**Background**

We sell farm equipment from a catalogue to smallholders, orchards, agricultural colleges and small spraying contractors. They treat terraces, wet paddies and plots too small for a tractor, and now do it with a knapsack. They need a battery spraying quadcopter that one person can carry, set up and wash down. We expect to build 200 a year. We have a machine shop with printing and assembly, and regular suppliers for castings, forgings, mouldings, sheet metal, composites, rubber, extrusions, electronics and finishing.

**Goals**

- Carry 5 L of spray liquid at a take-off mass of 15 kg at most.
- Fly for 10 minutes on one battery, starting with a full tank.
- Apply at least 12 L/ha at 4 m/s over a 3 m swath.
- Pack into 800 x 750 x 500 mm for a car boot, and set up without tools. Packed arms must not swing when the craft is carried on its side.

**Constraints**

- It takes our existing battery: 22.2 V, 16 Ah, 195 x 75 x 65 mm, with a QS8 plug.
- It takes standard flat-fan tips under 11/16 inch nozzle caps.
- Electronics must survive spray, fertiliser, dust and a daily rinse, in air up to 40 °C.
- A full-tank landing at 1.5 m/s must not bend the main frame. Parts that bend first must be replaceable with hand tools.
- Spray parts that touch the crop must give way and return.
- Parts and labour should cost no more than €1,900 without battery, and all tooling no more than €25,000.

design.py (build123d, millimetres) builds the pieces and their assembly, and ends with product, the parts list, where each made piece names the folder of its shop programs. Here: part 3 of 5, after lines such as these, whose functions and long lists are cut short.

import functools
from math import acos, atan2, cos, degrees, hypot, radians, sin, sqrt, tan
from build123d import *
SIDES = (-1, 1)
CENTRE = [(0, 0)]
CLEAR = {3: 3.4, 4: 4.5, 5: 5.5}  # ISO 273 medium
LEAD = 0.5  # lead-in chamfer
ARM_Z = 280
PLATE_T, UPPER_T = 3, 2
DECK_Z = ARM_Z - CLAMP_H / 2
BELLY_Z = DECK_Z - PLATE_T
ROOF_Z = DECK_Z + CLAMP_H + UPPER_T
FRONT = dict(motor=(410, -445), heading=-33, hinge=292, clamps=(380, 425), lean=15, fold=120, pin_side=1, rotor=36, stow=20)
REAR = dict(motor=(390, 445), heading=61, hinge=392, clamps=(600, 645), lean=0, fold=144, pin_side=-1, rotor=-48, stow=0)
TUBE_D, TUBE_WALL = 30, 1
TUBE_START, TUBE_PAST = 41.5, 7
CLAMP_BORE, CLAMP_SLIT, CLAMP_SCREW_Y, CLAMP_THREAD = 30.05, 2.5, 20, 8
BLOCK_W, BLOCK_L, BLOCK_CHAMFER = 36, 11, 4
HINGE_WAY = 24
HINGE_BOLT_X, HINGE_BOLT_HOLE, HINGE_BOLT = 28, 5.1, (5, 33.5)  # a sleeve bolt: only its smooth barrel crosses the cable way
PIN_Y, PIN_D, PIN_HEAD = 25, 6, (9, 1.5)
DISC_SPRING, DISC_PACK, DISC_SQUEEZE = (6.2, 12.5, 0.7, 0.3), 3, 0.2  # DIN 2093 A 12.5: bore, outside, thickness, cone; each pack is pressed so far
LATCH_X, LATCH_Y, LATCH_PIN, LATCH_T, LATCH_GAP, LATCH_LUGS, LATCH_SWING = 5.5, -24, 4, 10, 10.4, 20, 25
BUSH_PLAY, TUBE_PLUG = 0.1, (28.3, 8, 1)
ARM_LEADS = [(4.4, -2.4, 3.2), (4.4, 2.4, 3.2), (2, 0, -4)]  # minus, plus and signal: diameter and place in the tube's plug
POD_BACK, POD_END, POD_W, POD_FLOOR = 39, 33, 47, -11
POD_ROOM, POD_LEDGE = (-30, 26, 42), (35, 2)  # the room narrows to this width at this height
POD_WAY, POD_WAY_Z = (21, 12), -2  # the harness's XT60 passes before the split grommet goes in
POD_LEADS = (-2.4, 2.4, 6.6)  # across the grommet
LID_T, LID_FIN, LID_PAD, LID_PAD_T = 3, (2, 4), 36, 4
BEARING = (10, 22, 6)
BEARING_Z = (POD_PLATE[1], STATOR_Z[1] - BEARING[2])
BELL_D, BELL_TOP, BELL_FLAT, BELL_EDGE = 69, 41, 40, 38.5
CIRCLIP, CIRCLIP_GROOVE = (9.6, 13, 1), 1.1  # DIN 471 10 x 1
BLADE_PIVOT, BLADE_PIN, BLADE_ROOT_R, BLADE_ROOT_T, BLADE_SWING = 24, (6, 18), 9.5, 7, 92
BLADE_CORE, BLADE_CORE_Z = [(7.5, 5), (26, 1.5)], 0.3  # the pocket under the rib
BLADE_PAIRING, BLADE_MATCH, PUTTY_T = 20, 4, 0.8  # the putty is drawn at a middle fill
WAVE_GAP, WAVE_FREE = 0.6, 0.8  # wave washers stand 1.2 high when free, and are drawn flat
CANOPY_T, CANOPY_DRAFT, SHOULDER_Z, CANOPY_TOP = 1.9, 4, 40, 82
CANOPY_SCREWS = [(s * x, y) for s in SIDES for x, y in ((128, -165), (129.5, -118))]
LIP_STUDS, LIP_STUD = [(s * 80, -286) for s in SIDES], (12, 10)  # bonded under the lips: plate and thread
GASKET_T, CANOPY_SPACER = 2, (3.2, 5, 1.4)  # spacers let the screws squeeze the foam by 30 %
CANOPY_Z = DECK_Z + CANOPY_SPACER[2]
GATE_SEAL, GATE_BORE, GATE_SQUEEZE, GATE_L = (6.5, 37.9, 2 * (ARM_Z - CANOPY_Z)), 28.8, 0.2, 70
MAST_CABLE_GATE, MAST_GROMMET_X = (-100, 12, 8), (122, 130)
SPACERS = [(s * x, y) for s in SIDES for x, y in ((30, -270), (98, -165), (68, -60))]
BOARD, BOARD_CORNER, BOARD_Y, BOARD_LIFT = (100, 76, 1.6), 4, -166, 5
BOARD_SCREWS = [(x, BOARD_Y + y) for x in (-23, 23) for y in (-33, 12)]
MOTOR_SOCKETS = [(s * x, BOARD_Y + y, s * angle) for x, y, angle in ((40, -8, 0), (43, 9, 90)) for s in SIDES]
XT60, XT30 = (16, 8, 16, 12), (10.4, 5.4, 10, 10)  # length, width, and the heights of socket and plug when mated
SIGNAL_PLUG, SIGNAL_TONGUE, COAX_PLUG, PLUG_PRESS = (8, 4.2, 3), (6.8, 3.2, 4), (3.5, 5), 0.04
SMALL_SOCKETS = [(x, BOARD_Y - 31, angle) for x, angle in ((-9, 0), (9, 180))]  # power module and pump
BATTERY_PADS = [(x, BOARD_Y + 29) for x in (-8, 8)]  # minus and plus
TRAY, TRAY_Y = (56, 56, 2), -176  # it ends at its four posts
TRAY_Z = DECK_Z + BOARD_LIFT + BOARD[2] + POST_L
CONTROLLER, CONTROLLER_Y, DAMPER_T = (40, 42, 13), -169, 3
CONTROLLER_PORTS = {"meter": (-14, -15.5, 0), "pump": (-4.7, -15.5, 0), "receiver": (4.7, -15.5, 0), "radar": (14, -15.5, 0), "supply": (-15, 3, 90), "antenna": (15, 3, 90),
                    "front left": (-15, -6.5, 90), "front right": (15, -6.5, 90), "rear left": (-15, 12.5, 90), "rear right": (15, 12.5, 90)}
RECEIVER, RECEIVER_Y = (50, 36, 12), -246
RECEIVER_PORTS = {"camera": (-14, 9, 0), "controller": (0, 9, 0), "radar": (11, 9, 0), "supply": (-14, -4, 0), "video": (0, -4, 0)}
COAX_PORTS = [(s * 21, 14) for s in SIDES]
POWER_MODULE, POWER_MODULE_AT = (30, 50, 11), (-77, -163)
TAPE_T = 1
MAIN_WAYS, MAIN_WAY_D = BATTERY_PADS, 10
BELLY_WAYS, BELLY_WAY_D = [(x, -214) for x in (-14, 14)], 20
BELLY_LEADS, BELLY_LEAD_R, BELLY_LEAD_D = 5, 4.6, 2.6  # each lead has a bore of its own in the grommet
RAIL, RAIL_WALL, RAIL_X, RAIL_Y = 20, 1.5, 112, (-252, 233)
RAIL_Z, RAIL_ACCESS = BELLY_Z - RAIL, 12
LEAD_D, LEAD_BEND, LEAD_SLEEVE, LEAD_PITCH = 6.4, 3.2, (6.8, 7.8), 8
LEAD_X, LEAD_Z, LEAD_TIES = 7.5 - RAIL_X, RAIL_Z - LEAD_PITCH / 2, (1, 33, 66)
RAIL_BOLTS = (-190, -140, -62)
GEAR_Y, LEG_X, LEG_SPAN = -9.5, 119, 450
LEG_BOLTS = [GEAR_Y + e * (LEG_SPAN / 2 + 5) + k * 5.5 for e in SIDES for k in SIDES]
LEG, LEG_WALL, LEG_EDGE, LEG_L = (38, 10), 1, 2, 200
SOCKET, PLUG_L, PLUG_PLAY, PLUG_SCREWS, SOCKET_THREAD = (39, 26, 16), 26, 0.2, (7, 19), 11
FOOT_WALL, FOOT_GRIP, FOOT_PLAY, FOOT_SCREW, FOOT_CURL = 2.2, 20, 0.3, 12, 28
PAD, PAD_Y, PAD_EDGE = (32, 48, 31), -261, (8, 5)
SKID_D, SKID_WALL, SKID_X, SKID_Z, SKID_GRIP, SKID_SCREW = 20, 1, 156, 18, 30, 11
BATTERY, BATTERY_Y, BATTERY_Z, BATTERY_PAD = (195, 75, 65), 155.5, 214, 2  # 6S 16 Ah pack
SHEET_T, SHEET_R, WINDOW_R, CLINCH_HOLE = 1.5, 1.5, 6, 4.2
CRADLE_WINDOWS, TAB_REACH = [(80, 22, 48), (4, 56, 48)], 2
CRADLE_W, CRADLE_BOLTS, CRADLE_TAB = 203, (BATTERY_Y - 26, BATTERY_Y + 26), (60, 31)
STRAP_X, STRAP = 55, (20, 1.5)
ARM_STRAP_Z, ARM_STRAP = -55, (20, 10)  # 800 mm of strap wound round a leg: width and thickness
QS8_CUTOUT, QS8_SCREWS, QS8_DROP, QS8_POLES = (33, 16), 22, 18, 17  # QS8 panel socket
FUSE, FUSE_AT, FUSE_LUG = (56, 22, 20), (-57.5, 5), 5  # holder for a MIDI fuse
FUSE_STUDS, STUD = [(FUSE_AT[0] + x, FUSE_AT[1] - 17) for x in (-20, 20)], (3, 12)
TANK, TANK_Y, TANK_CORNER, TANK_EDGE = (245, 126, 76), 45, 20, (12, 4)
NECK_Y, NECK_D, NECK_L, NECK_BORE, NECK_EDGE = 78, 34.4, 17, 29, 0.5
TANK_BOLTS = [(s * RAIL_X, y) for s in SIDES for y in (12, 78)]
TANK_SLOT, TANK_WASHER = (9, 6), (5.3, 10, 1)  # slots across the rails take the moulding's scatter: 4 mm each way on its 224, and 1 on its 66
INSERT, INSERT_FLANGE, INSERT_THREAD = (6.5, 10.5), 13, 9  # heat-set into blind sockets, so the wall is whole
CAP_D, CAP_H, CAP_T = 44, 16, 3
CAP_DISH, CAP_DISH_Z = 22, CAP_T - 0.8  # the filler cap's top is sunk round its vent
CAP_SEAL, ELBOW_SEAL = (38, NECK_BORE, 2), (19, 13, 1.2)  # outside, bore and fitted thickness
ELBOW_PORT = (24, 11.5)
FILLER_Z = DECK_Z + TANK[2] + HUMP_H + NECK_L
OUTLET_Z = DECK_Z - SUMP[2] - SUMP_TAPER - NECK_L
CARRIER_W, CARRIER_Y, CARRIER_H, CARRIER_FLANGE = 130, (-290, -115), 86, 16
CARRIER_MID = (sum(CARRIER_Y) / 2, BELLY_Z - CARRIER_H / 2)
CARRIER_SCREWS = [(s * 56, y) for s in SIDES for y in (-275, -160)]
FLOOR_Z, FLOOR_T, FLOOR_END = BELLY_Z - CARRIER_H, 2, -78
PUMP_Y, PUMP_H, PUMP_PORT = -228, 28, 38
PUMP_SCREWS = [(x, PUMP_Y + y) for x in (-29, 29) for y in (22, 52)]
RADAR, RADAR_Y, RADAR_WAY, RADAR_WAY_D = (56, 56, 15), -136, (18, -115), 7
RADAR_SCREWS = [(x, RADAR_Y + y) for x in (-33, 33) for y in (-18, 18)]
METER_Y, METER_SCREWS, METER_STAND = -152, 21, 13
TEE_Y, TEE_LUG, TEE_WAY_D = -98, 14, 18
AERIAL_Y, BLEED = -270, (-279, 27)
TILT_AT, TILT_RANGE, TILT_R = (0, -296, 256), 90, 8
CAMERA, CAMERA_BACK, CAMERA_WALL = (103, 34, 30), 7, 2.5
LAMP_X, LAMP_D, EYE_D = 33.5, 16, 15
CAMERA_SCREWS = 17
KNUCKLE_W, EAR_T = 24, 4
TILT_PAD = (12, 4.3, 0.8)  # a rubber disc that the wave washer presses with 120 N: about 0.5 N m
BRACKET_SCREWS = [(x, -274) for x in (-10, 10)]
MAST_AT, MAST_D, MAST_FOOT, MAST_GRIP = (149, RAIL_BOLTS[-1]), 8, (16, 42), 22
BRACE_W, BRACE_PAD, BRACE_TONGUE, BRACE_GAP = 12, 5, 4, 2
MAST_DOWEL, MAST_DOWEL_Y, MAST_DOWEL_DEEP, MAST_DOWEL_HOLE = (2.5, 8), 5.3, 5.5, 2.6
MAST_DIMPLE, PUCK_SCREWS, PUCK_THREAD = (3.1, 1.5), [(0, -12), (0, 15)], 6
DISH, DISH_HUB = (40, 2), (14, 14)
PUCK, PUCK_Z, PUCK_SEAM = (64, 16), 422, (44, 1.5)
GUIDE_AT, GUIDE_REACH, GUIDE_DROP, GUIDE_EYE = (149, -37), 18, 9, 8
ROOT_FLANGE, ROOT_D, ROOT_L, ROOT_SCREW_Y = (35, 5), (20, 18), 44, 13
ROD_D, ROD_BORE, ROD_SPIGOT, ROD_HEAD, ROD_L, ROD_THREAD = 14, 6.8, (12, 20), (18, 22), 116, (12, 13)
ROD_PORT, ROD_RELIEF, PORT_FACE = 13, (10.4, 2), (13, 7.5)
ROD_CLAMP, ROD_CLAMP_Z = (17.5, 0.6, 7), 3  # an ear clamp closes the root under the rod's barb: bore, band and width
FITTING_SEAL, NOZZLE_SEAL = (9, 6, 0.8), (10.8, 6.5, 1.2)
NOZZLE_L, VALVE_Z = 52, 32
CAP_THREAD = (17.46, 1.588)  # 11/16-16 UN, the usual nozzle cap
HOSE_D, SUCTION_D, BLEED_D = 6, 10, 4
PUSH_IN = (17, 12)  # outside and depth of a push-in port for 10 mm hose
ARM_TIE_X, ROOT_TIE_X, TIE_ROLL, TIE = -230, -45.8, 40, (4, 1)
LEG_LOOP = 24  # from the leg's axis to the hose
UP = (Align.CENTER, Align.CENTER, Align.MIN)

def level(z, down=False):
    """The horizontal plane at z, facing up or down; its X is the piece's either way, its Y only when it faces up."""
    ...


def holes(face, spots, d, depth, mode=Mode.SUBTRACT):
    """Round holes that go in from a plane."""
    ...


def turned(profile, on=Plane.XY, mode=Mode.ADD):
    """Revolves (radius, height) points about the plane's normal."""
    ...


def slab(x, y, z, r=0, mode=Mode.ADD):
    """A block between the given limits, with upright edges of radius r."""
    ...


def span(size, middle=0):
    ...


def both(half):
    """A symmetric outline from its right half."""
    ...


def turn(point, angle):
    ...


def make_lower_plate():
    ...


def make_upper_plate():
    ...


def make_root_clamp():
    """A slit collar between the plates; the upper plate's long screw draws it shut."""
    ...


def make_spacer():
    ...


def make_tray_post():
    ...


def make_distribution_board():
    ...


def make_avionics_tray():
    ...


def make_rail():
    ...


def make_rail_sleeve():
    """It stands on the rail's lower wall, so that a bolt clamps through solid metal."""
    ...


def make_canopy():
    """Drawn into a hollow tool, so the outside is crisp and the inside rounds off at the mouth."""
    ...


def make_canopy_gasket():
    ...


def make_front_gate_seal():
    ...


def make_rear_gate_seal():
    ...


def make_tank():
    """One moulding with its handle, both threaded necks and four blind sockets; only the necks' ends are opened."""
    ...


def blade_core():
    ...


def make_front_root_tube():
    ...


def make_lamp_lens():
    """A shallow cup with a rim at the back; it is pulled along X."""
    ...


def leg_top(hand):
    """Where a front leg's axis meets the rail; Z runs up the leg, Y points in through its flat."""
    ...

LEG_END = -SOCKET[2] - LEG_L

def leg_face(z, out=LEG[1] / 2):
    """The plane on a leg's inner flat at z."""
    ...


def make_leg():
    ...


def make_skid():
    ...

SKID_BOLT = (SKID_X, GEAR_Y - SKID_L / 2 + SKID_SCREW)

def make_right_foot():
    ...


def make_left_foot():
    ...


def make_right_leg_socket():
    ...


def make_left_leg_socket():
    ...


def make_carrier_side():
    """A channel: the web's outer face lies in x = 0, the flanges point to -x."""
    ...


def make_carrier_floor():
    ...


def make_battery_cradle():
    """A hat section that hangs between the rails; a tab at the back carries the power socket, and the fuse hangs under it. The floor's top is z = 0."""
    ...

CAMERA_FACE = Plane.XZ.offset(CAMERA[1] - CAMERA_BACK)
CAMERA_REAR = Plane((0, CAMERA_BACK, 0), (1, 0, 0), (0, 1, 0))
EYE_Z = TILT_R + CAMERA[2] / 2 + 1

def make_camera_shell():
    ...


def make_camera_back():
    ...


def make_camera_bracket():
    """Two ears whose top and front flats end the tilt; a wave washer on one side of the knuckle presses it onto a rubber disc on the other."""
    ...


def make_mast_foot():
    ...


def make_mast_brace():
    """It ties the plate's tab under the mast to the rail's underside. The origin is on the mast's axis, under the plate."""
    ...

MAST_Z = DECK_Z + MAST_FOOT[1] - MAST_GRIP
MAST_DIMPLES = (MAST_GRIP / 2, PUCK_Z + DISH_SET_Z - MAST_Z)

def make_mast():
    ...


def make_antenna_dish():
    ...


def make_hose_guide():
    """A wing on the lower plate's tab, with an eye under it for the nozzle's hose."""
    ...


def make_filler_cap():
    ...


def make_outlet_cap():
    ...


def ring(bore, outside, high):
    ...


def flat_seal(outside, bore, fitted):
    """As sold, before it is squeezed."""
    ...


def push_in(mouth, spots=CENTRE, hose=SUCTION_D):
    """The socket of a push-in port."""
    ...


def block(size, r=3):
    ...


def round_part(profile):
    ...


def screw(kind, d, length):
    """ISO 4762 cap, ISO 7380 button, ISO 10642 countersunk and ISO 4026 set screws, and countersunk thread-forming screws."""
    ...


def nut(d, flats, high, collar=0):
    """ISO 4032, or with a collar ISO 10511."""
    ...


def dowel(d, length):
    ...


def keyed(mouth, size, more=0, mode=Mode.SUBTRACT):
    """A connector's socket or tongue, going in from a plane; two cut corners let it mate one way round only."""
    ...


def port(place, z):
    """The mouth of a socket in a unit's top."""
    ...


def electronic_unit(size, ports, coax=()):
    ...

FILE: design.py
def make_pod_grommet():
    """Slit along one side, so that it goes round the leads after their plug has passed; along X from the tube's end."""
    with BuildPart() as grommet_:
        with BuildSketch(Plane.YZ):
            SlotOverall(*(size + GATE_SQUEEZE for size in POD_WAY))
            for (d, *_), y in zip(ARM_LEADS, POD_LEADS):
                with Locations((y, 0)):
                    Circle(d / 2, mode=Mode.SUBTRACT)
        extrude(amount=TUBE_START + POD_ROOM[0] - 4)
    return grommet_.part


def make_tube_plug():
    """Slit like the pod's grommet; it keeps water that enters at the hinge out of the bay. Along X from the tube's end."""
    d, deep, lip = TUBE_PLUG
    with BuildPart() as plug:
        turned([(0, -lip), (TUBE_D / 2 - 0.2, -lip), (TUBE_D / 2 - 0.2, 0), (d / 2, 0), (d / 2, deep), (0, deep)], Plane.YZ)
        for bore, y, z in ARM_LEADS:
            holes(Plane.YZ.offset(deep), [(y, z)], bore, deep + lip)
    return plug.part


def make_hinge_bush():
    with BuildPart() as bush:
        add(ring(HINGE_WAY - 2.4, HINGE_WAY - BUSH_PLAY, BLOCK_L - LEAD))
        fillet(bush.edges().filter_by(GeomType.CIRCLE).sort_by(SortBy.RADIUS)[:2], 1)
    return bush.part


def make_hinge_bolt():
    """A binding post: button head, smooth barrel, and a thread inside its far end."""
    (d, length), head = HINGE_BOLT, 2
    with BuildPart() as bolt:
        turned([(0, -length), (d / 2 - 0.2, -length), (d / 2, 0.2 - length), (d / 2, 0), (4.25, 0), (4.25, 0.5), (3.4, 1.4), (2, head), (0, head)])
        holes(level(-length, down=True), CENTRE, 4, 10)
        with BuildSketch(level(head)):
            RegularPolygon(1.25, 6, major_radius=False)
        extrude(amount=-head, mode=Mode.SUBTRACT)
    return bolt.part


def make_disc_spring():
    """As sold, before it is pressed; its inner edge stands on z = 0."""
    bore, outside, t, cone = DISC_SPRING
    return round_part([(bore / 2, 0), (outside / 2, cone), (outside / 2, cone + t), (bore / 2, t)])


def make_balancing_putty():
    """On the floor of a blade's pocket."""
    with BuildPart() as putty:
        add(blade_core())
        split(bisect_by=level(BLADE_CORE_Z - PUTTY_T), keep=Keep.TOP)
    return putty.part


def make_rod_clamp():
    bore, t, wide = ROD_CLAMP
    with BuildPart() as clamp:
        with BuildSketch():
            for more, mode in ((t, Mode.ADD), (0, Mode.SUBTRACT)):
                Circle(bore / 2 + more, mode=mode)
                Rectangle(bore / 2 + 2.2 + more, 2 + 2 * more, align=(Align.MIN, Align.CENTER), mode=mode)
        extrude(amount=wide)
    return clamp.part


def make_lip_stud():
    """Its plate stands on z = 0, and is as thick as the canopy's spacers."""
    (d, length), t = LIP_STUD, CANOPY_SPACER[2]
    return round_part([(0, -length), (1.15, -length), (1.5, 0.36 - length), (1.5, 0), (d / 2, 0), (d / 2, t), (0, t)])


def make_tank_insert():
    """Its knurled body stands in the tank's wall from z = 0 up, its flange on the rail."""
    body, high, r = (INSERT[0] + PLUG_PRESS) / 2, INSERT[1], INSERT_FLANGE / 2
    return round_part([(2.5, -PLATE_T), (r, -PLATE_T), (r, 0), (body, 0), (body, high), (0, high), (0, INSERT_THREAD), (2.5, INSERT_THREAD)])


PUMP_BLEED = (-16, CARRIER_MID[1] - BLEED[1] - FLOOR_Z - PUMP_H)


def make_pump():
    """Head toward -y with a port to each side and a bleed port in front, the motor behind it, a foot below; the origin is between the ports."""
    with BuildPart() as pump:
        with BuildSketch(Plane.XZ.offset(16)):
            RectangleRounded(48, 48, 10)
        extrude(amount=-50)
        holes(Plane.XZ.offset(-34), CENTRE, 46, 73, Mode.ADD)
        slab(span(70), (14, 60), (-PUMP_H, -PUMP_H + 3), 4)
        slab(span(30), (14, 60), (-PUMP_H, -15))
        holes(Plane.YZ.offset(PUMP_PORT), CENTRE, PUSH_IN[0], 2 * PUMP_PORT, Mode.ADD)
        holes(Plane.YZ.offset(PUMP_PORT), CENTRE, 6.5, 2 * PUMP_PORT)
        for s in SIDES:
            push_in(Plane((s * PUMP_PORT, 0, 0), z_dir=(s, 0, 0)))
        push_in(Plane.XZ.offset(16), [PUMP_BLEED], BLEED_D)
        for d, start, length in ((30.6, 44, 50.4), (6.06, 20, 87)):
            holes(Plane.XZ.offset(-start), CENTRE, d, length)
        holes(level(-PUMP_H + 3), [(x, y - PUMP_Y) for x, y in PUMP_SCREWS], CLEAR[4], 3)
    return pump.part


def make_pump_rotor():
    with BuildPart() as rotor:
        for d, start, length in ((30, 44.2, 50), (6, 20.2, 86.6)):
            holes(Plane.XZ.offset(-start), CENTRE, d, length, Mode.ADD)
    return rotor.part


def make_flow_meter():
    """Its flange lies in x = 0, its ports run along Y."""
    with BuildPart() as meter:
        with BuildSketch(Plane.YZ):
            SlotCenterToCenter(2 * METER_SCREWS, 10, rotation=90)
        extrude(amount=-3)
        holes(Plane.YZ, CENTRE, 32, 22, Mode.ADD)
        for d, mode in ((PUSH_IN[0], Mode.ADD), (6.5, Mode.SUBTRACT)):
            holes(Plane.XZ.offset(30), [(-METER_STAND, 0)], d, 60, mode)
        for s in SIDES:
            push_in(Plane((-METER_STAND, s * 30, 0), z_dir=(0, s, 0)))
        holes(Plane.YZ, [(0, s * METER_SCREWS) for s in SIDES], CLEAR[3], 3)
    return meter.part


def make_tee():
    """The stem points down through the floor, whose top is z = 0."""
    with BuildPart() as tee:
        slab(span(8), (0, TEE_LUG + 4), (0, 3), 2)
        for run, stem, mode in ((12, PUSH_IN[0], Mode.ADD), (4, 6.5, Mode.SUBTRACT)):
            holes(Plane.YZ.offset(20), [(0, 8)], run, 40, mode)
            holes(level(8), CENTRE, stem, 24, mode)
        push_in(level(-16, down=True))
        for s in SIDES:
            push_in(Plane((s * 20, 0, 8), z_dir=(s, 0, 0)), hose=HOSE_D)
        holes(level(3), [(0, TEE_LUG)], CLEAR[3], 3)
    return tee.part


def make_outlet_elbow():
    """A bulkhead elbow; its shoulder is z = 0, the thread points up, the port to -y."""
    reach, drop = ELBOW_PORT
    with BuildPart() as elbow:
        for thread, body, port, mode in ((13, 19, PUSH_IN[0], Mode.ADD), (7, 7, 7, Mode.SUBTRACT)):
            holes(level(10), CENTRE, thread, 10, mode)
            holes(level(0), CENTRE, body, 21 if mode == Mode.ADD else 15, mode)
            holes(Plane.XZ.offset(reach), [(0, -drop)], port, reach, mode)
        push_in(Plane.XZ.offset(reach), [(0, -drop)])
    return elbow.part


def make_nozzle_body():
    """Threaded socket on top, the anti-drip valve toward -x, a threaded spigot below; z = 0 bears on the rod's shoulder."""
    with BuildPart() as body:
        turned([(0, 0), (9, 0), (9, -17), (7, -18), (7, -VALVE_Z + 11), (10, -VALVE_Z + 9), (10, -NOZZLE_L + 9),
                (CAP_THREAD[0] / 2, -NOZZLE_L + 9), (CAP_THREAD[0] / 2, -NOZZLE_L), (0, -NOZZLE_L)])
        valve = Plane((0, 0, -VALVE_Z + 2), z_dir=(-1, 0, 0))
        turned([(0, 0), (9, 0), (9, 14), (13, 14), (13, 26), (11.5, 28), (6, 28), (6, 25), (0, 25)], valve)
        holes(level(0), CENTRE, ROD_THREAD[0], ROD_THREAD[1] + NOZZLE_SEAL[2])
        holes(level(0), CENTRE, 5, NOZZLE_L)
        holes(level(-NOZZLE_L, down=True), CENTRE, 10.2, 16)
    return body.part


def make_nozzle_cap():
    """A screw cap with grip wings; the body's end is z = 0."""
    with BuildPart() as cap:
        with BuildSketch(level(-9)) as plan:
            Circle(13)
            with PolarLocations(13, 4):
                SlotOverall(11, 7)
            fillet([v for v in plan.vertices() if abs(hypot(v.X, v.Y) - 13) < 0.01 and abs(v.X * v.Y) > 1], 2)
        extrude(amount=17)
        holes(level(8), CENTRE, CAP_THREAD[0], 12)
        holes(level(8), CENTRE, 12.2, 17)
    return cap.part


def make_push_fitting():
    """M6 stud toward -z."""
    return round_part([(1.5, -5), (3, -5), (3, 0), (6, 0), (6, 13), (4, 13), (4, 9), (1.5, 9)])


def make_strainer():
    """A cage that screws onto the elbow; its windows carry the mesh."""
    with BuildPart() as strainer:
        turned([(6.5, 0), (10, 0), (10, 26), (0, 26), (0, 25), (9, 25), (9, 6), (6.5, 6)])
        for x, y in ((8, 22), (22, 8)):
            slab(span(x), span(y), (8, 23), mode=Mode.SUBTRACT)
    return strainer.part


def make_circlip():
    with BuildPart() as clip:
        add(ring(*CIRCLIP))
        slab((0, CIRCLIP[1]), span(1.5), (0, CIRCLIP[2]), mode=Mode.SUBTRACT)
    return clip.part

BELLY_BORES = [*(turn((0, BELLY_LEAD_R), k * 360 / BELLY_LEADS) for k in range(BELLY_LEADS)), *CENTRE]  # the middle one, for the video lead, on the left only


def grommet(hole, bore, spots=CENTRE):
    r, lip = hole / 2, 1
    with BuildPart() as part:
        turned([(0, -lip), (r + lip, -lip), (r + lip, 0), (r, 0), (r, PLATE_T), (r + lip, PLATE_T), (r + lip, PLATE_T + lip), (0, PLATE_T + lip)])
        holes(level(PLATE_T + lip), spots, bore, PLATE_T + 2 * lip)
    return part.part


def make_mast_grommet():
    """It fills the gate of the antenna's cable, and stands on the gasket."""
    y, wide, high = MAST_CABLE_GATE
    with BuildPart() as part:
        slab(MAST_GROMMET_X, span(wide + 2 * GATE_SQUEEZE, y), (0, high + GATE_SQUEEZE))
        holes(Plane.YZ.offset(MAST_GROMMET_X[1]), [(y, high / 2)], BELLY_LEAD_D, MAST_GROMMET_X[1] - MAST_GROMMET_X[0])
    return part.part


def make_camera_module():
    """Lens barrel and the board that also feeds the lamps; z = 0 bears on the shell's wall."""
    with BuildPart() as module:
        turned([(0, -18), (10, -18), (10, 0), (EYE_D / 2, 0), (EYE_D / 2, 4), (5, 4), (4.5, 2.5), (0, 3.2)])
        slab(span(2 * LAMP_X + 14), (-2.5, 9), (-21, -18))
    return module.part


def make_radar():
    with BuildPart() as radar:
        slab(span(RADAR[0]), span(RADAR[1]), (-RADAR[2], 0), 6)
        slab(span(76), span(46), (-3, 0), 4)
        holes(level(0), [(x, y - RADAR_Y) for x, y in RADAR_SCREWS], CLEAR[3], 3)
    return radar.part


def make_antenna_puck():
    d, h = PUCK
    with BuildPart() as puck:
        Cylinder(d / 2, h - 2, align=UP)
        fillet(puck.edges().filter_by(GeomType.CIRCLE), 6)
        r, seam = PUCK_SEAM[0] / 2, PUCK_SEAM[1]
        turned([(0, h - 2), (r, h - 2), (r - 2, h), (6, h), (5, h - 0.6), (0, h - 0.6)])
        turned([(r, h - 3), (r + seam, h - 3), (r + seam, h), (r, h)], mode=Mode.SUBTRACT)  # the seam round its cover
        slab(span(2 * seam), (-r - seam / 2, 4 - r), (h - 3, h), mode=Mode.SUBTRACT)  # a notch points ahead
        holes(level(PUCK_THREAD), PUCK_SCREWS, 3, PUCK_THREAD)
    return puck.part


def make_power_socket():  # QS8
    """Its flange stands on z = 0."""
    with BuildPart() as socket:
        slab(span(54), span(21), (0, 3), 3)
        slab(span(QS8_CUTOUT[0] - 0.4), span(QS8_CUTOUT[1] - 0.4), (-12, 16), 1.5)
        keyed(level(16), (29, 12, 13))
        holes(level(3), [(s * QS8_SCREWS, 0) for s in SIDES], CLEAR[3], 3)
    return socket.part


def make_main_fuse():
    """A sealed holder whose cover comes off downward. It hangs from two lugs at z = 0, clear of the strap."""
    (long, wide, high), (x, y) = FUSE, FUSE_AT
    with BuildPart() as fuse:
        slab(span(long, x), span(wide, y), (-2 - high, -2), 4)
        for u, v in FUSE_STUDS:
            slab(span(10, u), (v - 5, y), (-FUSE_LUG, 0), 2)
        holes(level(0), FUSE_STUDS, CLEAR[3], FUSE_LUG)
    return fuse.part


def socket_for(size):
    """An upright board socket for a plug of that size."""
    with BuildPart() as socket:
        slab(span(size[0]), span(size[1]), (0, size[2]), 1.5)
        keyed(level(size[2]), (size[0] - 2, size[1] - 2, size[2] / 2))
    return socket.part


def plug_for(size, tongue):
    """A keyed plug whose shoulder is z = 0."""
    with BuildPart() as plug:
        slab(span(size[0]), span(size[1]), (0, size[2]), 1.5)
        keyed(Plane.XY, tongue, PLUG_PRESS, Mode.ADD)
    return plug.part


def in_line_plug(size):
    """The mate of a board socket, with its solder cups under their cap; the leads leave along its axis."""
    return plug_for((*size[:2], size[3]), (size[0] - 2, size[1] - 2, size[2] / 2 - 0.5))


def make_battery_strap():
    (w, t), high = STRAP, BATTERY[2] + BATTERY_PAD + SHEET_T
    with BuildPart() as strap:
        with BuildSketch(Plane.YZ), Locations((0, high / 2 - SHEET_T)):
            RectangleRounded(BATTERY[1] + 2 * t, high + 2 * t, t)
            Rectangle(BATTERY[1], high, mode=Mode.SUBTRACT)
        extrude(amount=w / 2, both=True)
    return strap.part


def make_arm_strap():
    """Wound round a leg in flight; it ties down a folded arm when the craft is packed."""
    w, t = ARM_STRAP
    with BuildPart() as strap:
        with BuildSketch():
            RectangleRounded(LEG[0] + 2 * t, LEG[1] + 2 * t, LEG_EDGE + t)
            RectangleRounded(LEG[0], LEG[1], LEG_EDGE, mode=Mode.SUBTRACT)
        extrude(amount=w / 2, both=True)
    return strap.part


def cable_tie(d, hose=0):
    """A tie round a tube along X, and round a hose under it."""
    (w, t), r = TIE, d / 2
    with BuildPart() as tie:
        for more, mode in ((t, Mode.ADD), (0, Mode.SUBTRACT)):
            with BuildSketch(Plane.YZ):
                Circle(r + more)
                if hose:
                    small, drop = hose / 2 + 0.6, r + hose / 2 + 0.6
                    lean = degrees(acos((r - small) / drop))
                    upper, lower = turn((0, -r - more), lean), turn((0, -small - more), lean)
                    Polygon(*both([(lower[0], lower[1] - drop), upper]), align=None)
                    with Locations((0, -drop)):
                        Circle(small + more)
            extrude(amount=w / 2, both=True, mode=mode)
        slab(span(w + 1), (r + 0.2, r + 4), span(5))
    return tie.part


def make_lead_tie():
    """Round the left rail, whose middle is the origin, and both battery leads under its inner edge."""
    (w, t), half, r = TIE, RAIL / 2, LEAD_SLEEVE[1] / 2 + 0.1
    x, z = LEAD_X + RAIL_X, LEAD_Z - LEAD_PITCH - RAIL_Z - half
    with BuildPart() as tie:
        with BuildSketch(Plane.XZ):
            loop = Polygon((half, half), (-half, half), (-half, -half), (x - 0.6 * r, z - r), (x + r / 2, z - r), (x + r, z - r / 2), (x + r, z + LEAD_PITCH), align=None)
            offset(amount=t)
            add(loop, mode=Mode.SUBTRACT)
        extrude(amount=w / 2, both=True)
        slab((-half - 4, -half - 0.2), span(w + 1), span(5))
    return tie.part


def make_pair_tie():
    """Round both battery leads, which run along X, where they have left the rail."""
    (w, t), d = TIE, LEAD_SLEEVE[1]
    with BuildPart() as tie:
        with BuildSketch(Plane.YZ):
            for size, mode in ((d + 2 * t, Mode.ADD), (d, Mode.SUBTRACT)):
                SlotCenterToCenter(LEAD_PITCH, size, rotation=90, mode=mode)
        extrude(amount=w / 2, both=True)
        slab(span(w + 1), (d / 2 + 0.2, d / 2 + 4), span(5))
    return tie.part


def rounded_way(corners, radius):
    """The points and directions at which a way through these corners starts, enters and leaves each bend, and ends; each with its corner's number."""
    corners = [Vector(c) for c in corners]
    ways = [(b - a).normalized() for a, b in zip(corners, corners[1:])]
    through = [(0, corners[0], ways[0])]
    for k, (corner, before, after) in enumerate(zip(corners[1:], ways, ways[1:]), 1):
        reach = radius * tan(radians(before.get_angle(after)) / 2)
        through += [(k, corner - before * reach, before), (k, corner + after * reach, after)] if reach > 0.5 else [(k, corner, (before + after).normalized())]
    return [*through, (len(ways), corners[-1], ways[-1])]


# The battery leads from the power socket (minus) and from the fuse (plus): out round the cradle's wall, along the rail, round the tank's sump and up into the board.
POLE_Y, POLE_Z, FUSE_Y = BATTERY_Y + BATTERY[1] / 2 + SHEET_R + SHEET_T + TAB_REACH - 12, BATTERY_Z - QS8_DROP, BATTERY_Y + FUSE_AT[1]
LEAD_TURN, LEAD_HEADING, PAIR_TIES = (LEAD_X, -12), -38, (50, 105)  # where they leave the rail, and their ties from there on
MINUS_CROSS, PLUS_CROSS = ((x, LEAD_TURN[1] + (x - LEAD_X) * tan(radians(LEAD_HEADING))) for x, _ in BATTERY_PADS)
MINUS_LEAD = [(QS8_POLES / 2, POLE_Y, POLE_Z), (QS8_POLES / 2, 132, POLE_Z), (-118, 132, POLE_Z),
              *((*spot, LEAD_Z - LEAD_PITCH) for spot in ((LEAD_X, 83), LEAD_TURN, MINUS_CROSS, (MINUS_CROSS[0], -103))),
              (*BATTERY_PADS[0], LEAD_Z + 4), (*BATTERY_PADS[0], DECK_Z + BOARD_LIFT)]
PLUS_LEAD = [(FUSE_AT[0] - FUSE[0] / 2, FUSE_Y, POLE_Z), (-124, FUSE_Y, POLE_Z),
             *((*spot, LEAD_Z) for spot in ((LEAD_X, 86), LEAD_TURN, PLUS_CROSS, BATTERY_PADS[1])), (*BATTERY_PADS[1], DECK_Z + BOARD_LIFT)]


def lead_sleeve(corners):
    """Over a battery lead, from its terminal to just under its grommet; heat-shrink tube holds both ends."""
    marks = [mark[1:] for mark in rounded_way([*corners[:-1], (*corners[-1][:2], BELLY_Z - 1.5)], LEAD_BEND * LEAD_D)]
    marks[0] = (marks[0][0] + marks[0][1], marks[0][1])
    with BuildPart() as sleeve:
        with BuildLine() as path:
            for k, ((a, way), (b, _)) in enumerate(zip(marks, marks[1:])):
                TangentArc(a, b, tangent=way) if k % 2 else Line(a, b)
        with BuildSketch(Plane(marks[0][0], z_dir=marks[0][1])):
            Circle(LEAD_SLEEVE[1] / 2)
            Circle(LEAD_SLEEVE[0] / 2, mode=Mode.SUBTRACT)
        sweep(path=path.wire())
    return sleeve.part


def make_leg_tie():
    """A tie round the leg, and a second one through it that carries the pump's hose."""
    (w, t), bore = TIE, SUCTION_D + 1.5
    with BuildPart() as tie:
        with BuildSketch():
            RectangleRounded(LEG[0] + 2 * t, LEG[1] + 2 * t, LEG_EDGE + t)
            RectangleRounded(LEG[0], LEG[1], LEG_EDGE, mode=Mode.SUBTRACT)
        extrude(amount=w / 2, both=True)
        slab(span(5), (LEG[1] / 2 + 0.2, LEG[1] / 2 + 4), span(w + 1))
        with BuildSketch(Plane.YZ):
            for d, mode in ((bore + 2 * t, Mode.ADD), (bore, Mode.SUBTRACT)):
                SlotCenterPoint(((LEG_LOOP + LEG[1] / 2 + 4 + bore / 2) / 2, 0), (LEG_LOOP, 0), d, mode=mode)
        extrude(amount=w / 2, both=True)
        slab(span(5), (LEG[1] / 2 + 2, LEG[1] / 2 + 4.5), span(w + 1))
    return tie.part


# ---------------------------------------------------------------- places

FLIP = Rot(180, 0, 0)
ARMS = [(FRONT, -1), (FRONT, 1), (REAR, -1), (REAR, 1)]
ARM_NAMES = ["front left", "front right", "rear left", "rear right"]
SPINS = [1, -1, -1, 1]  # seen from above, 1 is anticlockwise


def heading(angle, side):
    return angle if side > 0 else 180 - angle


PODS = [Pos(s * arm["motor"][0], arm["motor"][1], ARM_Z) * Rot(0, 0, heading(arm["heading"], s)) for arm, s in ARMS]
ROTORS = [Pos(s * arm["motor"][0], arm["motor"][1], ARM_Z) * Rot(0, 0, heading(arm["rotor"], s)) for arm, s in ARMS]
HUBS = [rotor * Pos(0, 0, BELL_TOP) for rotor in ROTORS]
PIVOTS = [[hub * Rot(0, 0, angle) * Pos(BLADE_PIVOT, 0, 0) for angle in (0, 180)] for hub in HUBS]
PIN_SIDES = [s * arm["pin_side"] for arm, s in ARMS]
JOINTS = [pod * Pos(-arm["hinge"], 0, 0) * Rot(-e * arm["lean"], 0, 0) for pod, (arm, _), e in zip(PODS, ARMS, PIN_SIDES)]
HINGES = [joint * Rot(90 - 90 * e, 0, 0) for joint, e in zip(JOINTS, PIN_SIDES)]
HINGE_PINS = [joint * Pos(0, e * PIN_Y, 0) for joint, e in zip(JOINTS, PIN_SIDES)]
DISCS = [*(Pos(0, 0, n * DISC_SPRING[2]) for n in reversed(range(DISC_PACK))), *(FLIP * Pos(0, 0, n * DISC_SPRING[2]) for n in range(DISC_PACK))]  # from the top down
CLAMPS = [[pod * Pos(-length, 0, 0) for length in arm["clamps"]] for pod, (arm, _) in zip(PODS, ARMS)]
ALL_CLAMPS = sum(CLAMPS, [])
LIDS = [pod * Pos(0, 0, POD_FLOOR) for pod in PODS]
ROOTS = [lid * Pos(0, 0, -LID_PAD_T) for lid in LIDS[2:]]
RODS = [root * Pos(0, 0, -ROOT_L) for root in ROOTS]
PORTS = [rod * Pos(-PORT_FACE[1] - FITTING_SEAL[2], 0, -ROD_PORT) * Rot(0, -90, 0) for rod in RODS]
NOZZLES = [rod * Pos(0, 0, -ROD_L) * Rot(0, 0, s * 29) for rod, s in zip(RODS, SIDES)]
TIPS = [nozzle * Pos(0, 0, -NOZZLE_L) for nozzle in NOZZLES]
HALF_TURNS = [Pos(0, GEAR_Y, 0) * Rot(0, 0, angle) * Pos(0, -GEAR_Y, 0) for angle in (0, 180)]
LEGS = [half * leg_top(hand) for hand in SIDES for half in HALF_TURNS]  # front left, rear right, front right, rear left
SKID_BOLTS = [half * Pos(hand * SKID_BOLT[0], SKID_BOLT[1], 0) for hand in SIDES for half in HALF_TURNS]
FOOT_BOLTS = [leg * Location(leg_face(LEG_END + FOOT_SCREW, 0)) for leg in LEGS]
WALLS = [Pos(s * CARRIER_W / 2, *CARRIER_MID) * Rot(0, 90 - 90 * s, 0) for s in SIDES]
CRADLE = Pos(0, BATTERY_Y, BATTERY_Z)
POWER = CRADLE * Pos(0, BATTERY[1] / 2 + SHEET_R + SHEET_T + TAB_REACH, -QS8_DROP) * Rot(-90, 0, 0)
PUMP = Pos(0, PUMP_Y, FLOOR_Z + PUMP_H)
METER = Pos(-CARRIER_W / 2, METER_Y, CARRIER_MID[1])
TILT = Pos(TILT_AT)
FILLER = Pos(0, NECK_Y, FILLER_Z + CAP_SEAL[2])
OUTLET = Pos(0, TANK_Y, OUTLET_Z - CAP_SEAL[2]) * FLIP
BOARD_Z = DECK_Z + BOARD_LIFT
BOARD_TOP, TRAY_TOP = BOARD_Z + BOARD[2], TRAY_Z + TRAY[2]
XT60S, XT30S = ([port(socket, BOARD_TOP) for socket in sockets] for sockets in (MOTOR_SOCKETS, SMALL_SOCKETS))
CONTROLLER_AT, RECEIVER_AT = Pos(0, CONTROLLER_Y, TRAY_TOP + DAMPER_T), Pos(0, RECEIVER_Y, DECK_Z + TAPE_T)
CONTROLLER_PLUGS = {name: CONTROLLER_AT * port(place, CONTROLLER[2]) for name, place in CONTROLLER_PORTS.items()}
RECEIVER_PLUGS = {name: RECEIVER_AT * port(place, RECEIVER[2]) for name, place in RECEIVER_PORTS.items()}
GATES = [pair[0] * Rot(90 - 90 * s, 0, 0) for pair, (_, s) in zip(CLAMPS, ARMS)]
GUIDES = [Pos(s * GUIDE_AT[0], GUIDE_AT[1], DECK_Z) * Rot(0, 0, heading(0, s)) for s in SIDES]
ROOT_TIES = [joint * Pos(ROOT_TIE_X, 0, 0) * Rot(e * TIE_ROLL, 0, 0) * Rot(0, 0, 90 - 90 * e) for joint, e in zip(JOINTS[2:], PIN_SIDES[2:])]
LEG_TIE = LEGS[2] * Pos(0, 0, LEG_END + FOOT_GRIP + TIE[0])
BLEED_AT = Pos(-CARRIER_W / 2, BLEED[0], CARRIER_MID[1] - BLEED[1]) * Rot(0, -90, 0)
AERIALS = [Pos(s * CARRIER_W / 2, AERIAL_Y, CARRIER_MID[1]) * Rot(0, s * 90, 0) for s in SIDES]


def at(spots, z, up=False):
    """Places over plan points; with up, for a screw that goes in from below or a nut that hangs there."""
    return [Pos(x, y, z) * (FLIP if up else Pos()) for x, y in spots]


def on(places, spots, z, up=False):
    return [place * spot for place in places for spot in at(spots, z, up)]


*RAIL_SPOTS, BRACE_SPOT = [(s * RAIL_X, y) for s in SIDES for y in RAIL_BOLTS]
CRADLE_SPOTS = [(s * RAIL_X, y) for s in SIDES for y in CRADLE_BOLTS]
SLEEVE_SPOTS = [(s * RAIL_X, y) for s in SIDES for y in (*RAIL_BOLTS, *LEG_BOLTS, *CRADLE_BOLTS)]
ROOT_SPOTS = [(0, s * ROOT_SCREW_Y) for s in SIDES]
LEG_TOPS = [DECK_Z, DECK_Z, BELLY_Z, BELLY_Z]
HINGE_BOLTS = [joint * Pos(way * HINGE_BOLT_X, 0, 0) for way in SIDES for joint in JOINTS]
FLOOR_UNDER = FLOOR_Z - FLOOR_T

# Standard fasteners by their job, in A2 stainless. Every nut here has a nylon insert, and every screw in a metal thread gets medium threadlocker.
# Foot screws and skid bolts are cross pins in shear, and are only run up snug. Camera screws are thread-forming screws for plastics
FASTENERS = {
    "Clamp bottom screw": "ISO10642 M3x10", "Clamp top screw": "ISO7380 M3x8", "Clamp pinch screw": "ISO7380 M3x30", "Arm locating screw": "ISO7380 M3x6",
    "Spacer bottom screw": "ISO10642 M3x10", "Spacer top screw": "ISO7380 M3x8", "Board screw": "ISO10642 M3x16", "Tray screw": "ISO7380 M3x8",
    "Rail bolt": "ISO7380 M4x30", "Rail nut": "ISO10511 M4", "Leg bolt": "ISO7380 M4x30", "Plug screw": "ISO7380 M4x8",
    "Foot screw": "ISO7380 M3x20", "Foot nut": "ISO10511 M3", "Skid bolt": "ISO7380 M4x30", "Skid nut": "ISO10511 M4",
    "Cradle bolt": "ISO7380 M4x30", "Cradle nut": "ISO10511 M4", "Socket screw": "ISO7380 M3x10", "Socket nut": "ISO10511 M3", "Fuse nut": "ISO10511 M3",
    "Carrier top screw": "ISO7380 M3x8", "Carrier floor screw": "ISO7380 M3x6", "Pump screw": "ISO7380 M4x12",
    "Pump nut": "ISO10511 M4", "Radar screw": "ISO7380 M3x10", "Radar nut": "ISO10511 M3",
    "Meter screw": "ISO7380 M3x10", "Meter nut": "ISO10511 M3", "Tee screw": "ISO7380 M3x10", "Tee nut": "ISO10511 M3",
    "Canopy screw": "ISO7380 M3x12", "Canopy nut": "ISO10511 M3", "Tank bolt": "ISO4762 M5x12",
    "Bracket screw": "ISO7380 M3x14", "Bracket nut": "ISO10511 M3", "Tilt bolt": "ISO4762 M4x40", "Tilt nut": "ISO10511 M4", "Camera screw": "WOOD 3x12",
    "Brace bolt": "ISO7380 M4x35", "Brace nut": "ISO10511 M4",
    "Mast screw": "ISO7380 M5x16", "Mast foot set screw": "ISO4026 M3x5", "Dish set screw": "ISO4026 M3x4", "Antenna screw": "ISO7380 M3x6",
    "Guide screw": "ISO7380 M4x14", "Guide nut": "ISO10511 M4", "Hinge bolt screw": "ISO7380 M4x8", "Hinge nut": "ISO10511 M6",
    "Pod clamp screw": "ISO4762 M3x12", "Pod locating screw": "ISO7380 M3x5", "Lid screw": "ISO7380 M3x8", "Lamp screw": "ISO7380 M3x8", "Motor screw": "ISO4762 M3x8",
    "Balancing screw": "ISO7380 M3x4", "Hub screw": "ISO4762 M3x8", "Bridge screw": "ISO4762 M3x10", "Root screw": "ISO7380 M3x8", "Rod plug": "ISO4026 M8x16",
}


@functools.cache
def standard(name):
    kind, size = name.split()
    d, _, length = size.lstrip("M").partition("x")
    if kind == "ISO10511":
        return nut(int(d), *{"3": (5.5, 2.4, 1.6), "4": (7, 3.2, 1.8), "6": (10, 5.2, 1.8)}[d])
    return screw(kind, int(d), int(length))


FITTED = {}


def fit(job, places):
    FITTED[job] = places
    return placed(standard(FASTENERS[job]), places)


def placed(piece, places):
    return [place * piece for place in places]


if __name__ == "__main__":
    inner_ring, outer_ring = ring(BEARING[0], 13.8, BEARING[2]), ring(14.4, BEARING[1], BEARING[2])
    bearings = [pod * Pos(0, 0, z) for pod in PODS for z in BEARING_Z]
    pivots = sum(PIVOTS, [])
    latch_pin, lens, small_washer = dowel(LATCH_PIN, LATCH_LUGS), make_lamp_lens(), ring(3.2, 7, 0.5)
    signal_plug = plug_for(SIGNAL_PLUG, SIGNAL_TONGUE)
    clinch_nut = round_part([(1.5, -0.9), (2.1, -0.9), (2.1, 0), (3.15, 0), (3.15, 1.5), (1.5, 1.5)])
    headlamp = round_part([(0, -18), (10, -18), (10, 0), (LAMP_D / 2, 0), (LAMP_D / 2, 2.5), (5, 3.4), (0, 3.8)])
    sideways = Rot(0, 90, 0)
    assembly = Compound(children=[
        Pos(0, 0, BELLY_Z) * make_lower_plate(),  # Lower plate-1
        Pos(0, 0, ROOF_Z - UPPER_T) * make_upper_plate(),  # Upper plate-1
        *placed(make_root_clamp(), ALL_CLAMPS),  # Root clamp
        *fit("Clamp bottom screw", on(ALL_CLAMPS, [(0, s * CLAMP_SCREW_Y) for s in SIDES], BELLY_Z - ARM_Z, up=True)),  # Clamp bottom screw
        *fit("Clamp top screw", on(ALL_CLAMPS, [(0, -CLAMP_SCREW_Y)], ROOF_Z - ARM_Z)),  # Clamp top screw
        *fit("Clamp pinch screw", on(ALL_CLAMPS, [(0, CLAMP_SCREW_Y)], ROOF_Z - ARM_Z)),  # Clamp pinch screw
        *fit("Arm locating screw", on([pair[1] for pair in CLAMPS], CENTRE, ROOF_Z - ARM_Z)),  # Arm locating screw
        *placed(make_spacer(), at(SPACERS, DECK_Z)),  # Spacer
        *fit("Spacer bottom screw", at(SPACERS, BELLY_Z, up=True)),  # Spacer bottom screw
        *fit("Spacer top screw", at(SPACERS, ROOF_Z)),  # Spacer top screw
        *placed(grommet(MAIN_WAY_D, 6.4), at(MAIN_WAYS, BELLY_Z)),  # Lead grommet
        Pos(*BELLY_WAYS[0], BELLY_Z) * grommet(BELLY_WAY_D, BELLY_LEAD_D, BELLY_BORES),  # Left harness grommet-1
        Pos(*BELLY_WAYS[1], BELLY_Z) * grommet(BELLY_WAY_D, BELLY_LEAD_D, BELLY_BORES[:-1]),  # Right harness grommet-1
        *placed(ring(3.2, 6, BOARD_LIFT), at(BOARD_SCREWS, DECK_Z)),  # Board spacer
        Pos(0, BOARD_Y, BOARD_Z) * make_distribution_board(),  # Distribution board-1
        *placed(make_tray_post(), at(BOARD_SCREWS, BOARD_TOP)),  # Tray post
        *fit("Board screw", at(BOARD_SCREWS, BELLY_Z, up=True)),  # Board screw
        *placed(socket_for(XT60), XT60S),  # Motor socket
        *placed(in_line_plug(XT60), on(XT60S, CENTRE, XT60[2])),  # Motor plug
        *placed(socket_for(XT30), XT30S),  # Small socket
        *placed(in_line_plug(XT30), on(XT30S, CENTRE, XT30[2])),  # Small plug
        Pos(0, 0, TRAY_Z) * make_avionics_tray(),  # Avionics tray-1
        *fit("Tray screw", at(BOARD_SCREWS, TRAY_TOP)),  # Tray screw
        Pos(0, CONTROLLER_Y, TRAY_TOP) * block((36, 36, DAMPER_T), 1),  # Damping pad-1
        CONTROLLER_AT * electronic_unit(CONTROLLER, CONTROLLER_PORTS),  # Flight controller-1
        *placed(block((30, 24, TAPE_T), 1), at([(0, RECEIVER_Y), POWER_MODULE_AT], DECK_Z)),  # Foam tape
        RECEIVER_AT * electronic_unit(RECEIVER, RECEIVER_PORTS, COAX_PORTS),  # Receiver-1
        Pos(*POWER_MODULE_AT, DECK_Z + TAPE_T) * block(POWER_MODULE),  # Power module-1
        *placed(signal_plug, [*CONTROLLER_PLUGS.values(), *RECEIVER_PLUGS.values()]),  # Signal plug
        *placed(ring(0, *COAX_PLUG), on([RECEIVER_AT], COAX_PORTS, RECEIVER[2] - COAX_PLUG[1] / 2)),  # Aerial plug
        Pos(0, 0, DECK_Z) * make_canopy_gasket(),  # Canopy gasket-1
        *placed(ring(*CANOPY_SPACER), at(CANOPY_SCREWS, DECK_Z)),  # Canopy spacer
        *placed(make_front_gate_seal(), GATES[:2]),  # Front gate seal
        *placed(make_rear_gate_seal(), GATES[2:]),  # Rear gate seal
        Pos(0, 0, CANOPY_Z) * make_mast_grommet(),  # Mast grommet-1
        Pos(0, 0, CANOPY_Z) * make_canopy(),  # Canopy-1
        *fit("Canopy screw", at(CANOPY_SCREWS, CANOPY_Z + CANOPY_T)),  # Canopy screw
        *placed(make_lip_stud(), at(LIP_STUDS, DECK_Z)),  # Lip stud
        *fit("Canopy nut", at([*CANOPY_SCREWS, *LIP_STUDS], BELLY_Z, up=True)),  # Canopy nut

        *placed(make_rail(), at([(s * RAIL_X, 0) for s in SIDES], RAIL_Z + RAIL / 2)),  # Rail
        *placed(make_rail_sleeve(), at(SLEEVE_SPOTS, RAIL_Z + RAIL_WALL)),  # Rail sleeve
        Pos() * lead_sleeve(MINUS_LEAD),  # Minus sleeve-1
        Pos() * lead_sleeve(PLUS_LEAD),  # Plus sleeve-1
        *placed(make_lead_tie(), at([(-RAIL_X, y) for y in LEAD_TIES], RAIL_Z + RAIL / 2)),  # Lead tie
        *placed(make_pair_tie(), on([Pos(*LEAD_TURN) * Rot(0, 0, LEAD_HEADING)], [(x, 0) for x in PAIR_TIES], LEAD_Z - LEAD_PITCH / 2)),  # Pair tie
        *fit("Rail bolt", at(RAIL_SPOTS, DECK_Z)),  # Rail bolt
        *fit("Rail nut", at(RAIL_SPOTS, RAIL_Z, up=True)),  # Rail nut
        *placed(make_leg(), LEGS),  # Leg
        *placed(make_left_leg_socket(), LEGS[:2]),  # Left leg socket
        *placed(make_right_leg_socket(), LEGS[2:]),  # Right leg socket
        *fit("Leg bolt", [Pos(s * RAIL_X, y, z) for s in SIDES for y, z in zip(LEG_BOLTS, LEG_TOPS)]),  # Leg bolt
        *fit("Plug screw", [leg * Location(leg_face(-SOCKET[2] - down)) for leg in LEGS for down in PLUG_SCREWS]),  # Plug screw
        *placed(make_left_foot(), LEGS[:2]),  # Left foot
        *placed(make_right_foot(), LEGS[2:]),  # Right foot
        *fit("Foot screw", on(FOOT_BOLTS, CENTRE, -LEG[1] / 2 - FOOT_WALL, up=True)),  # Foot screw
        *fit("Foot nut", on(FOOT_BOLTS, CENTRE, LEG[1] / 2 + FOOT_WALL)),  # Foot nut
        *placed(make_skid(), at([(s * SKID_X, GEAR_Y) for s in SIDES], SKID_Z)),  # Skid
        *placed(ring(4.3, 9, 0.8), on(SKID_BOLTS, CENTRE, PAD[2])),  # Skid washer
        *fit("Skid bolt", on(SKID_BOLTS, CENTRE, PAD[2] + 0.8)),  # Skid bolt
        *fit("Skid nut", on(SKID_BOLTS, CENTRE, SKID_Z - SKID_D / 2, up=True)),  # Skid nut
        LEG_TIE * make_leg_tie(),  # Leg tie-1
        *placed(make_arm_strap(), on(LEGS, CENTRE, ARM_STRAP_Z)),  # Arm strap
        CRADLE * make_battery_cradle(),  # Battery cradle-1
        *fit("Cradle bolt", at(CRADLE_SPOTS, BELLY_Z + SHEET_T)),  # Cradle bolt
        *fit("Cradle nut", at(CRADLE_SPOTS, RAIL_Z, up=True)),  # Cradle nut
        CRADLE * block((*BATTERY[:2], BATTERY_PAD), 4),  # Battery pad-1
        CRADLE * Pos(0, 0, BATTERY_PAD) * block(BATTERY, 4),  # Battery-1
        *placed(make_battery_strap(), on([CRADLE], [(s * STRAP_X, 0) for s in SIDES], 0)),  # Battery strap
        POWER * make_power_socket(),  # Power socket-1
        POWER * Pos(0, 0, 16) * plug_for((32, 15, 18), (29, 12, 12.5)),  # Battery plug-1
        *fit("Socket screw", on([POWER], [(s * QS8_SCREWS, 0) for s in SIDES], 3)),  # Socket screw
        *fit("Socket nut", [place * Rot(0, 0, 30) for place in on([POWER], [(s * QS8_SCREWS, 0) for s in SIDES], -SHEET_T, up=True)]),  # Socket nut
        *placed(round_part([(0, 0), (1.5, 0), (1.5, STUD[1] - 0.36), (1.15, STUD[1]), (0, STUD[1])]), on([CRADLE], FUSE_STUDS, 0, up=True)),  # Fuse stud
        CRADLE * Pos(0, 0, -SHEET_T) * make_main_fuse(),  # Main fuse-1
        *fit("Fuse nut", on([CRADLE], FUSE_STUDS, -SHEET_T - FUSE_LUG, up=True)),  # Fuse nut

        *placed(make_carrier_side(), WALLS),  # Carrier side
        *placed(clinch_nut, [*at(CARRIER_SCREWS, FLOOR_Z + SHEET_T), *at(CARRIER_SCREWS, BELLY_Z - SHEET_T, up=True)]),  # Clinch nut
        Pos(0, 0, FLOOR_UNDER) * make_carrier_floor(),  # Carrier floor-1
        *fit("Carrier top screw", at(CARRIER_SCREWS, DECK_Z)),  # Carrier top screw
        *fit("Carrier floor screw", at(CARRIER_SCREWS, FLOOR_UNDER, up=True)),  # Carrier floor screw
        PUMP * make_pump(),  # Pump-1
        PUMP * make_pump_rotor(),  # Pump rotor-1
        *fit("Pump screw", at(PUMP_SCREWS, FLOOR_Z + 3)),  # Pump screw
        *fit("Pump nut", at(PUMP_SCREWS, FLOOR_UNDER, up=True)),  # Pump nut
        Pos(0, RADAR_Y, FLOOR_UNDER) * make_radar(),  # Height radar-1
        *fit("Radar screw", at(RADAR_SCREWS, FLOOR_UNDER - 3, up=True)),  # Radar screw
        *fit("Radar nut", at(RADAR_SCREWS, FLOOR_Z)),  # Radar nut
        METER * make_flow_meter(),  # Flow meter-1
        *fit("Meter screw", [METER * Pos(-3, 0, s * METER_SCREWS) * Rot(0, -90, 0) for s in SIDES]),  # Meter screw
        *fit("Meter nut", [METER * Pos(SHEET_T, 0, s * METER_SCREWS) * sideways for s in SIDES]),  # Meter nut
        Pos(0, TEE_Y, FLOOR_Z) * make_tee(),  # Tee-1
        *fit("Tee screw", at([(0, TEE_Y + TEE_LUG)], FLOOR_UNDER, up=True)),  # Tee screw
        *fit("Tee nut", at([(0, TEE_Y + TEE_LUG)], FLOOR_Z + 3)),  # Tee nut
        BLEED_AT * round_part([(2.05, -16), (3.4, -16), (3.4, -8), (4, -8), (4, 0), (6, 0), (6, 3), (4, 3), (4, 4), (5, 4), (5, 9), (1, 9), (1, -6), (2.05, -6)]),  # Bleed valve-1
        BLEED_AT * Pos(0, 0, -SHEET_T) * FLIP * nut(8, 11, 3),  # Bleed valve nut-1
        *placed(round_part([(0, -9), (3.175, -9), (3.175, 0), (4.5, 0), (4.5, 5), (1.5, 7), (1.3, 40), (0, 40)]), AERIALS),  # Aerial
        *placed(nut(6.35, 8, 2), on(AERIALS, CENTRE, -SHEET_T, up=True)),  # Aerial nut

        Pos(0, 0, DECK_Z) * make_tank(),  # Tank-1
        *placed(make_tank_insert(), at(TANK_BOLTS, DECK_Z)),  # Tank insert

        *placed(ring(*TANK_WASHER), at(TANK_BOLTS, BELLY_Z - RAIL_WALL, up=True)),  # Tank washer
        *fit("Tank bolt", at(TANK_BOLTS, BELLY_Z - RAIL_WALL - TANK_WASHER[2], up=True)),  # Tank bolt
        FILLER * make_filler_cap(),  # Filler cap-1
        FILLER * round_part([(1, -3), (2, -3), (3.2, -0.5), (3.2, 0), (2.5, 0), (2.5, CAP_DISH_Z), (8, CAP_DISH_Z), (7, CAP_T), (1, CAP_T + 0.3)]),  # Cap vent-1
        *placed(flat_seal(*CAP_SEAL), on([FILLER, OUTLET], CENTRE, 0, up=True)),  # Cap seal
        OUTLET * make_outlet_cap(),  # Outlet cap-1
        OUTLET * FLIP * Pos(0, 0, -CAP_T - ELBOW_SEAL[2]) * make_outlet_elbow(),  # Outlet elbow-1
        OUTLET * Pos(0, 0, CAP_T) * flat_seal(*ELBOW_SEAL),  # Elbow seal-1
        OUTLET * FLIP * make_strainer(),  # Strainer-1

        TILT * make_camera_bracket(),  # Camera bracket-1
        *fit("Bracket screw", at(BRACKET_SCREWS, DECK_Z)),  # Bracket screw
        *fit("Bracket nut", at(BRACKET_SCREWS, BELLY_Z - 5, up=True)),  # Bracket nut
        TILT * make_camera_shell(),  # Camera shell-1
        TILT * make_camera_back(),  # Camera back-1
        *fit("Camera screw", [TILT * Location(CAMERA_REAR) * Pos(s * CAMERA_SCREWS, 7 - EYE_Z, 0) for s in SIDES]),  # Camera screw
        TILT * Location(CAMERA_FACE) * Pos(0, EYE_Z, -CAMERA_WALL) * make_camera_module(),  # Camera module-1
        *placed(headlamp, on([TILT * Location(CAMERA_FACE)], [(s * LAMP_X, EYE_Z) for s in SIDES], -CAMERA_WALL)),  # Headlamp
        *fit("Tilt bolt", [TILT * Pos(-KNUCKLE_W / 2 - TILT_PAD[2] - EAR_T, 0, 0) * Rot(0, -90, 0)]),  # Tilt bolt
        *fit("Tilt nut", [TILT * Pos(KNUCKLE_W / 2 + WAVE_GAP + EAR_T, 0, 0) * sideways]),  # Tilt nut
        TILT * Pos(KNUCKLE_W / 2 + WAVE_GAP - WAVE_FREE, 0, 0) * sideways * ring(4.3, 9, WAVE_FREE),  # Tilt wave washer-1
        TILT * Pos(-KNUCKLE_W / 2 - TILT_PAD[2], 0, 0) * sideways * flat_seal(*TILT_PAD),  # Tilt friction disc-1

        Pos(*MAST_AT, DECK_Z) * make_mast_foot(),  # Mast foot-1
        Pos(MAST_AT[0], MAST_AT[1] + MAST_DOWEL_Y, DECK_Z + MAST_DOWEL_DEEP) * FLIP * dowel(*MAST_DOWEL),  # Mast dowel-1
        Pos(*MAST_AT, BELLY_Z) * make_mast_brace(),  # Mast brace-1
        *fit("Brace bolt", at([BRACE_SPOT], DECK_Z)),  # Brace bolt
        *fit("Brace nut", at([BRACE_SPOT], RAIL_Z - BRACE_TONGUE, up=True)),  # Brace nut
        *fit("Mast screw", at([MAST_AT], BELLY_Z - BRACE_PAD, up=True)),  # Mast screw
        Pos(*MAST_AT, MAST_Z) * make_mast(),  # Mast-1
        *fit("Mast foot set screw", [Pos(*MAST_AT, MAST_Z + MAST_DIMPLES[0]) * sideways * Pos(0, 0, MAST_D / 2 - MAST_DIMPLE[1] + 5)]),  # Mast foot set screw
        Pos(*MAST_AT, PUCK_Z) * make_antenna_dish(),  # Antenna dish-1
        *fit("Dish set screw", [Pos(*MAST_AT, MAST_Z + MAST_DIMPLES[1]) * sideways * Pos(0, 0, MAST_D / 2 - MAST_DIMPLE[1] + 4)]),  # Dish set screw
        *fit("Antenna screw", on([Pos(*MAST_AT)], PUCK_SCREWS, PUCK_Z - DISH[1], up=True)),  # Antenna screw
        Pos(*MAST_AT, PUCK_Z) * make_antenna_puck(),  # Satellite antenna-1
        *placed(make_hose_guide(), GUIDES),  # Hose guide
        *fit("Guide screw", on(GUIDES, CENTRE, 5)),  # Guide screw
        *fit("Guide nut", on(GUIDES, CENTRE, -PLATE_T, up=True)),  # Guide nut

        *placed(make_front_root_tube(), [joint * Rot(0, 0, 180) * Pos(BLOCK_L, 0, 0) for joint in JOINTS[:2]]),  # Front root tube
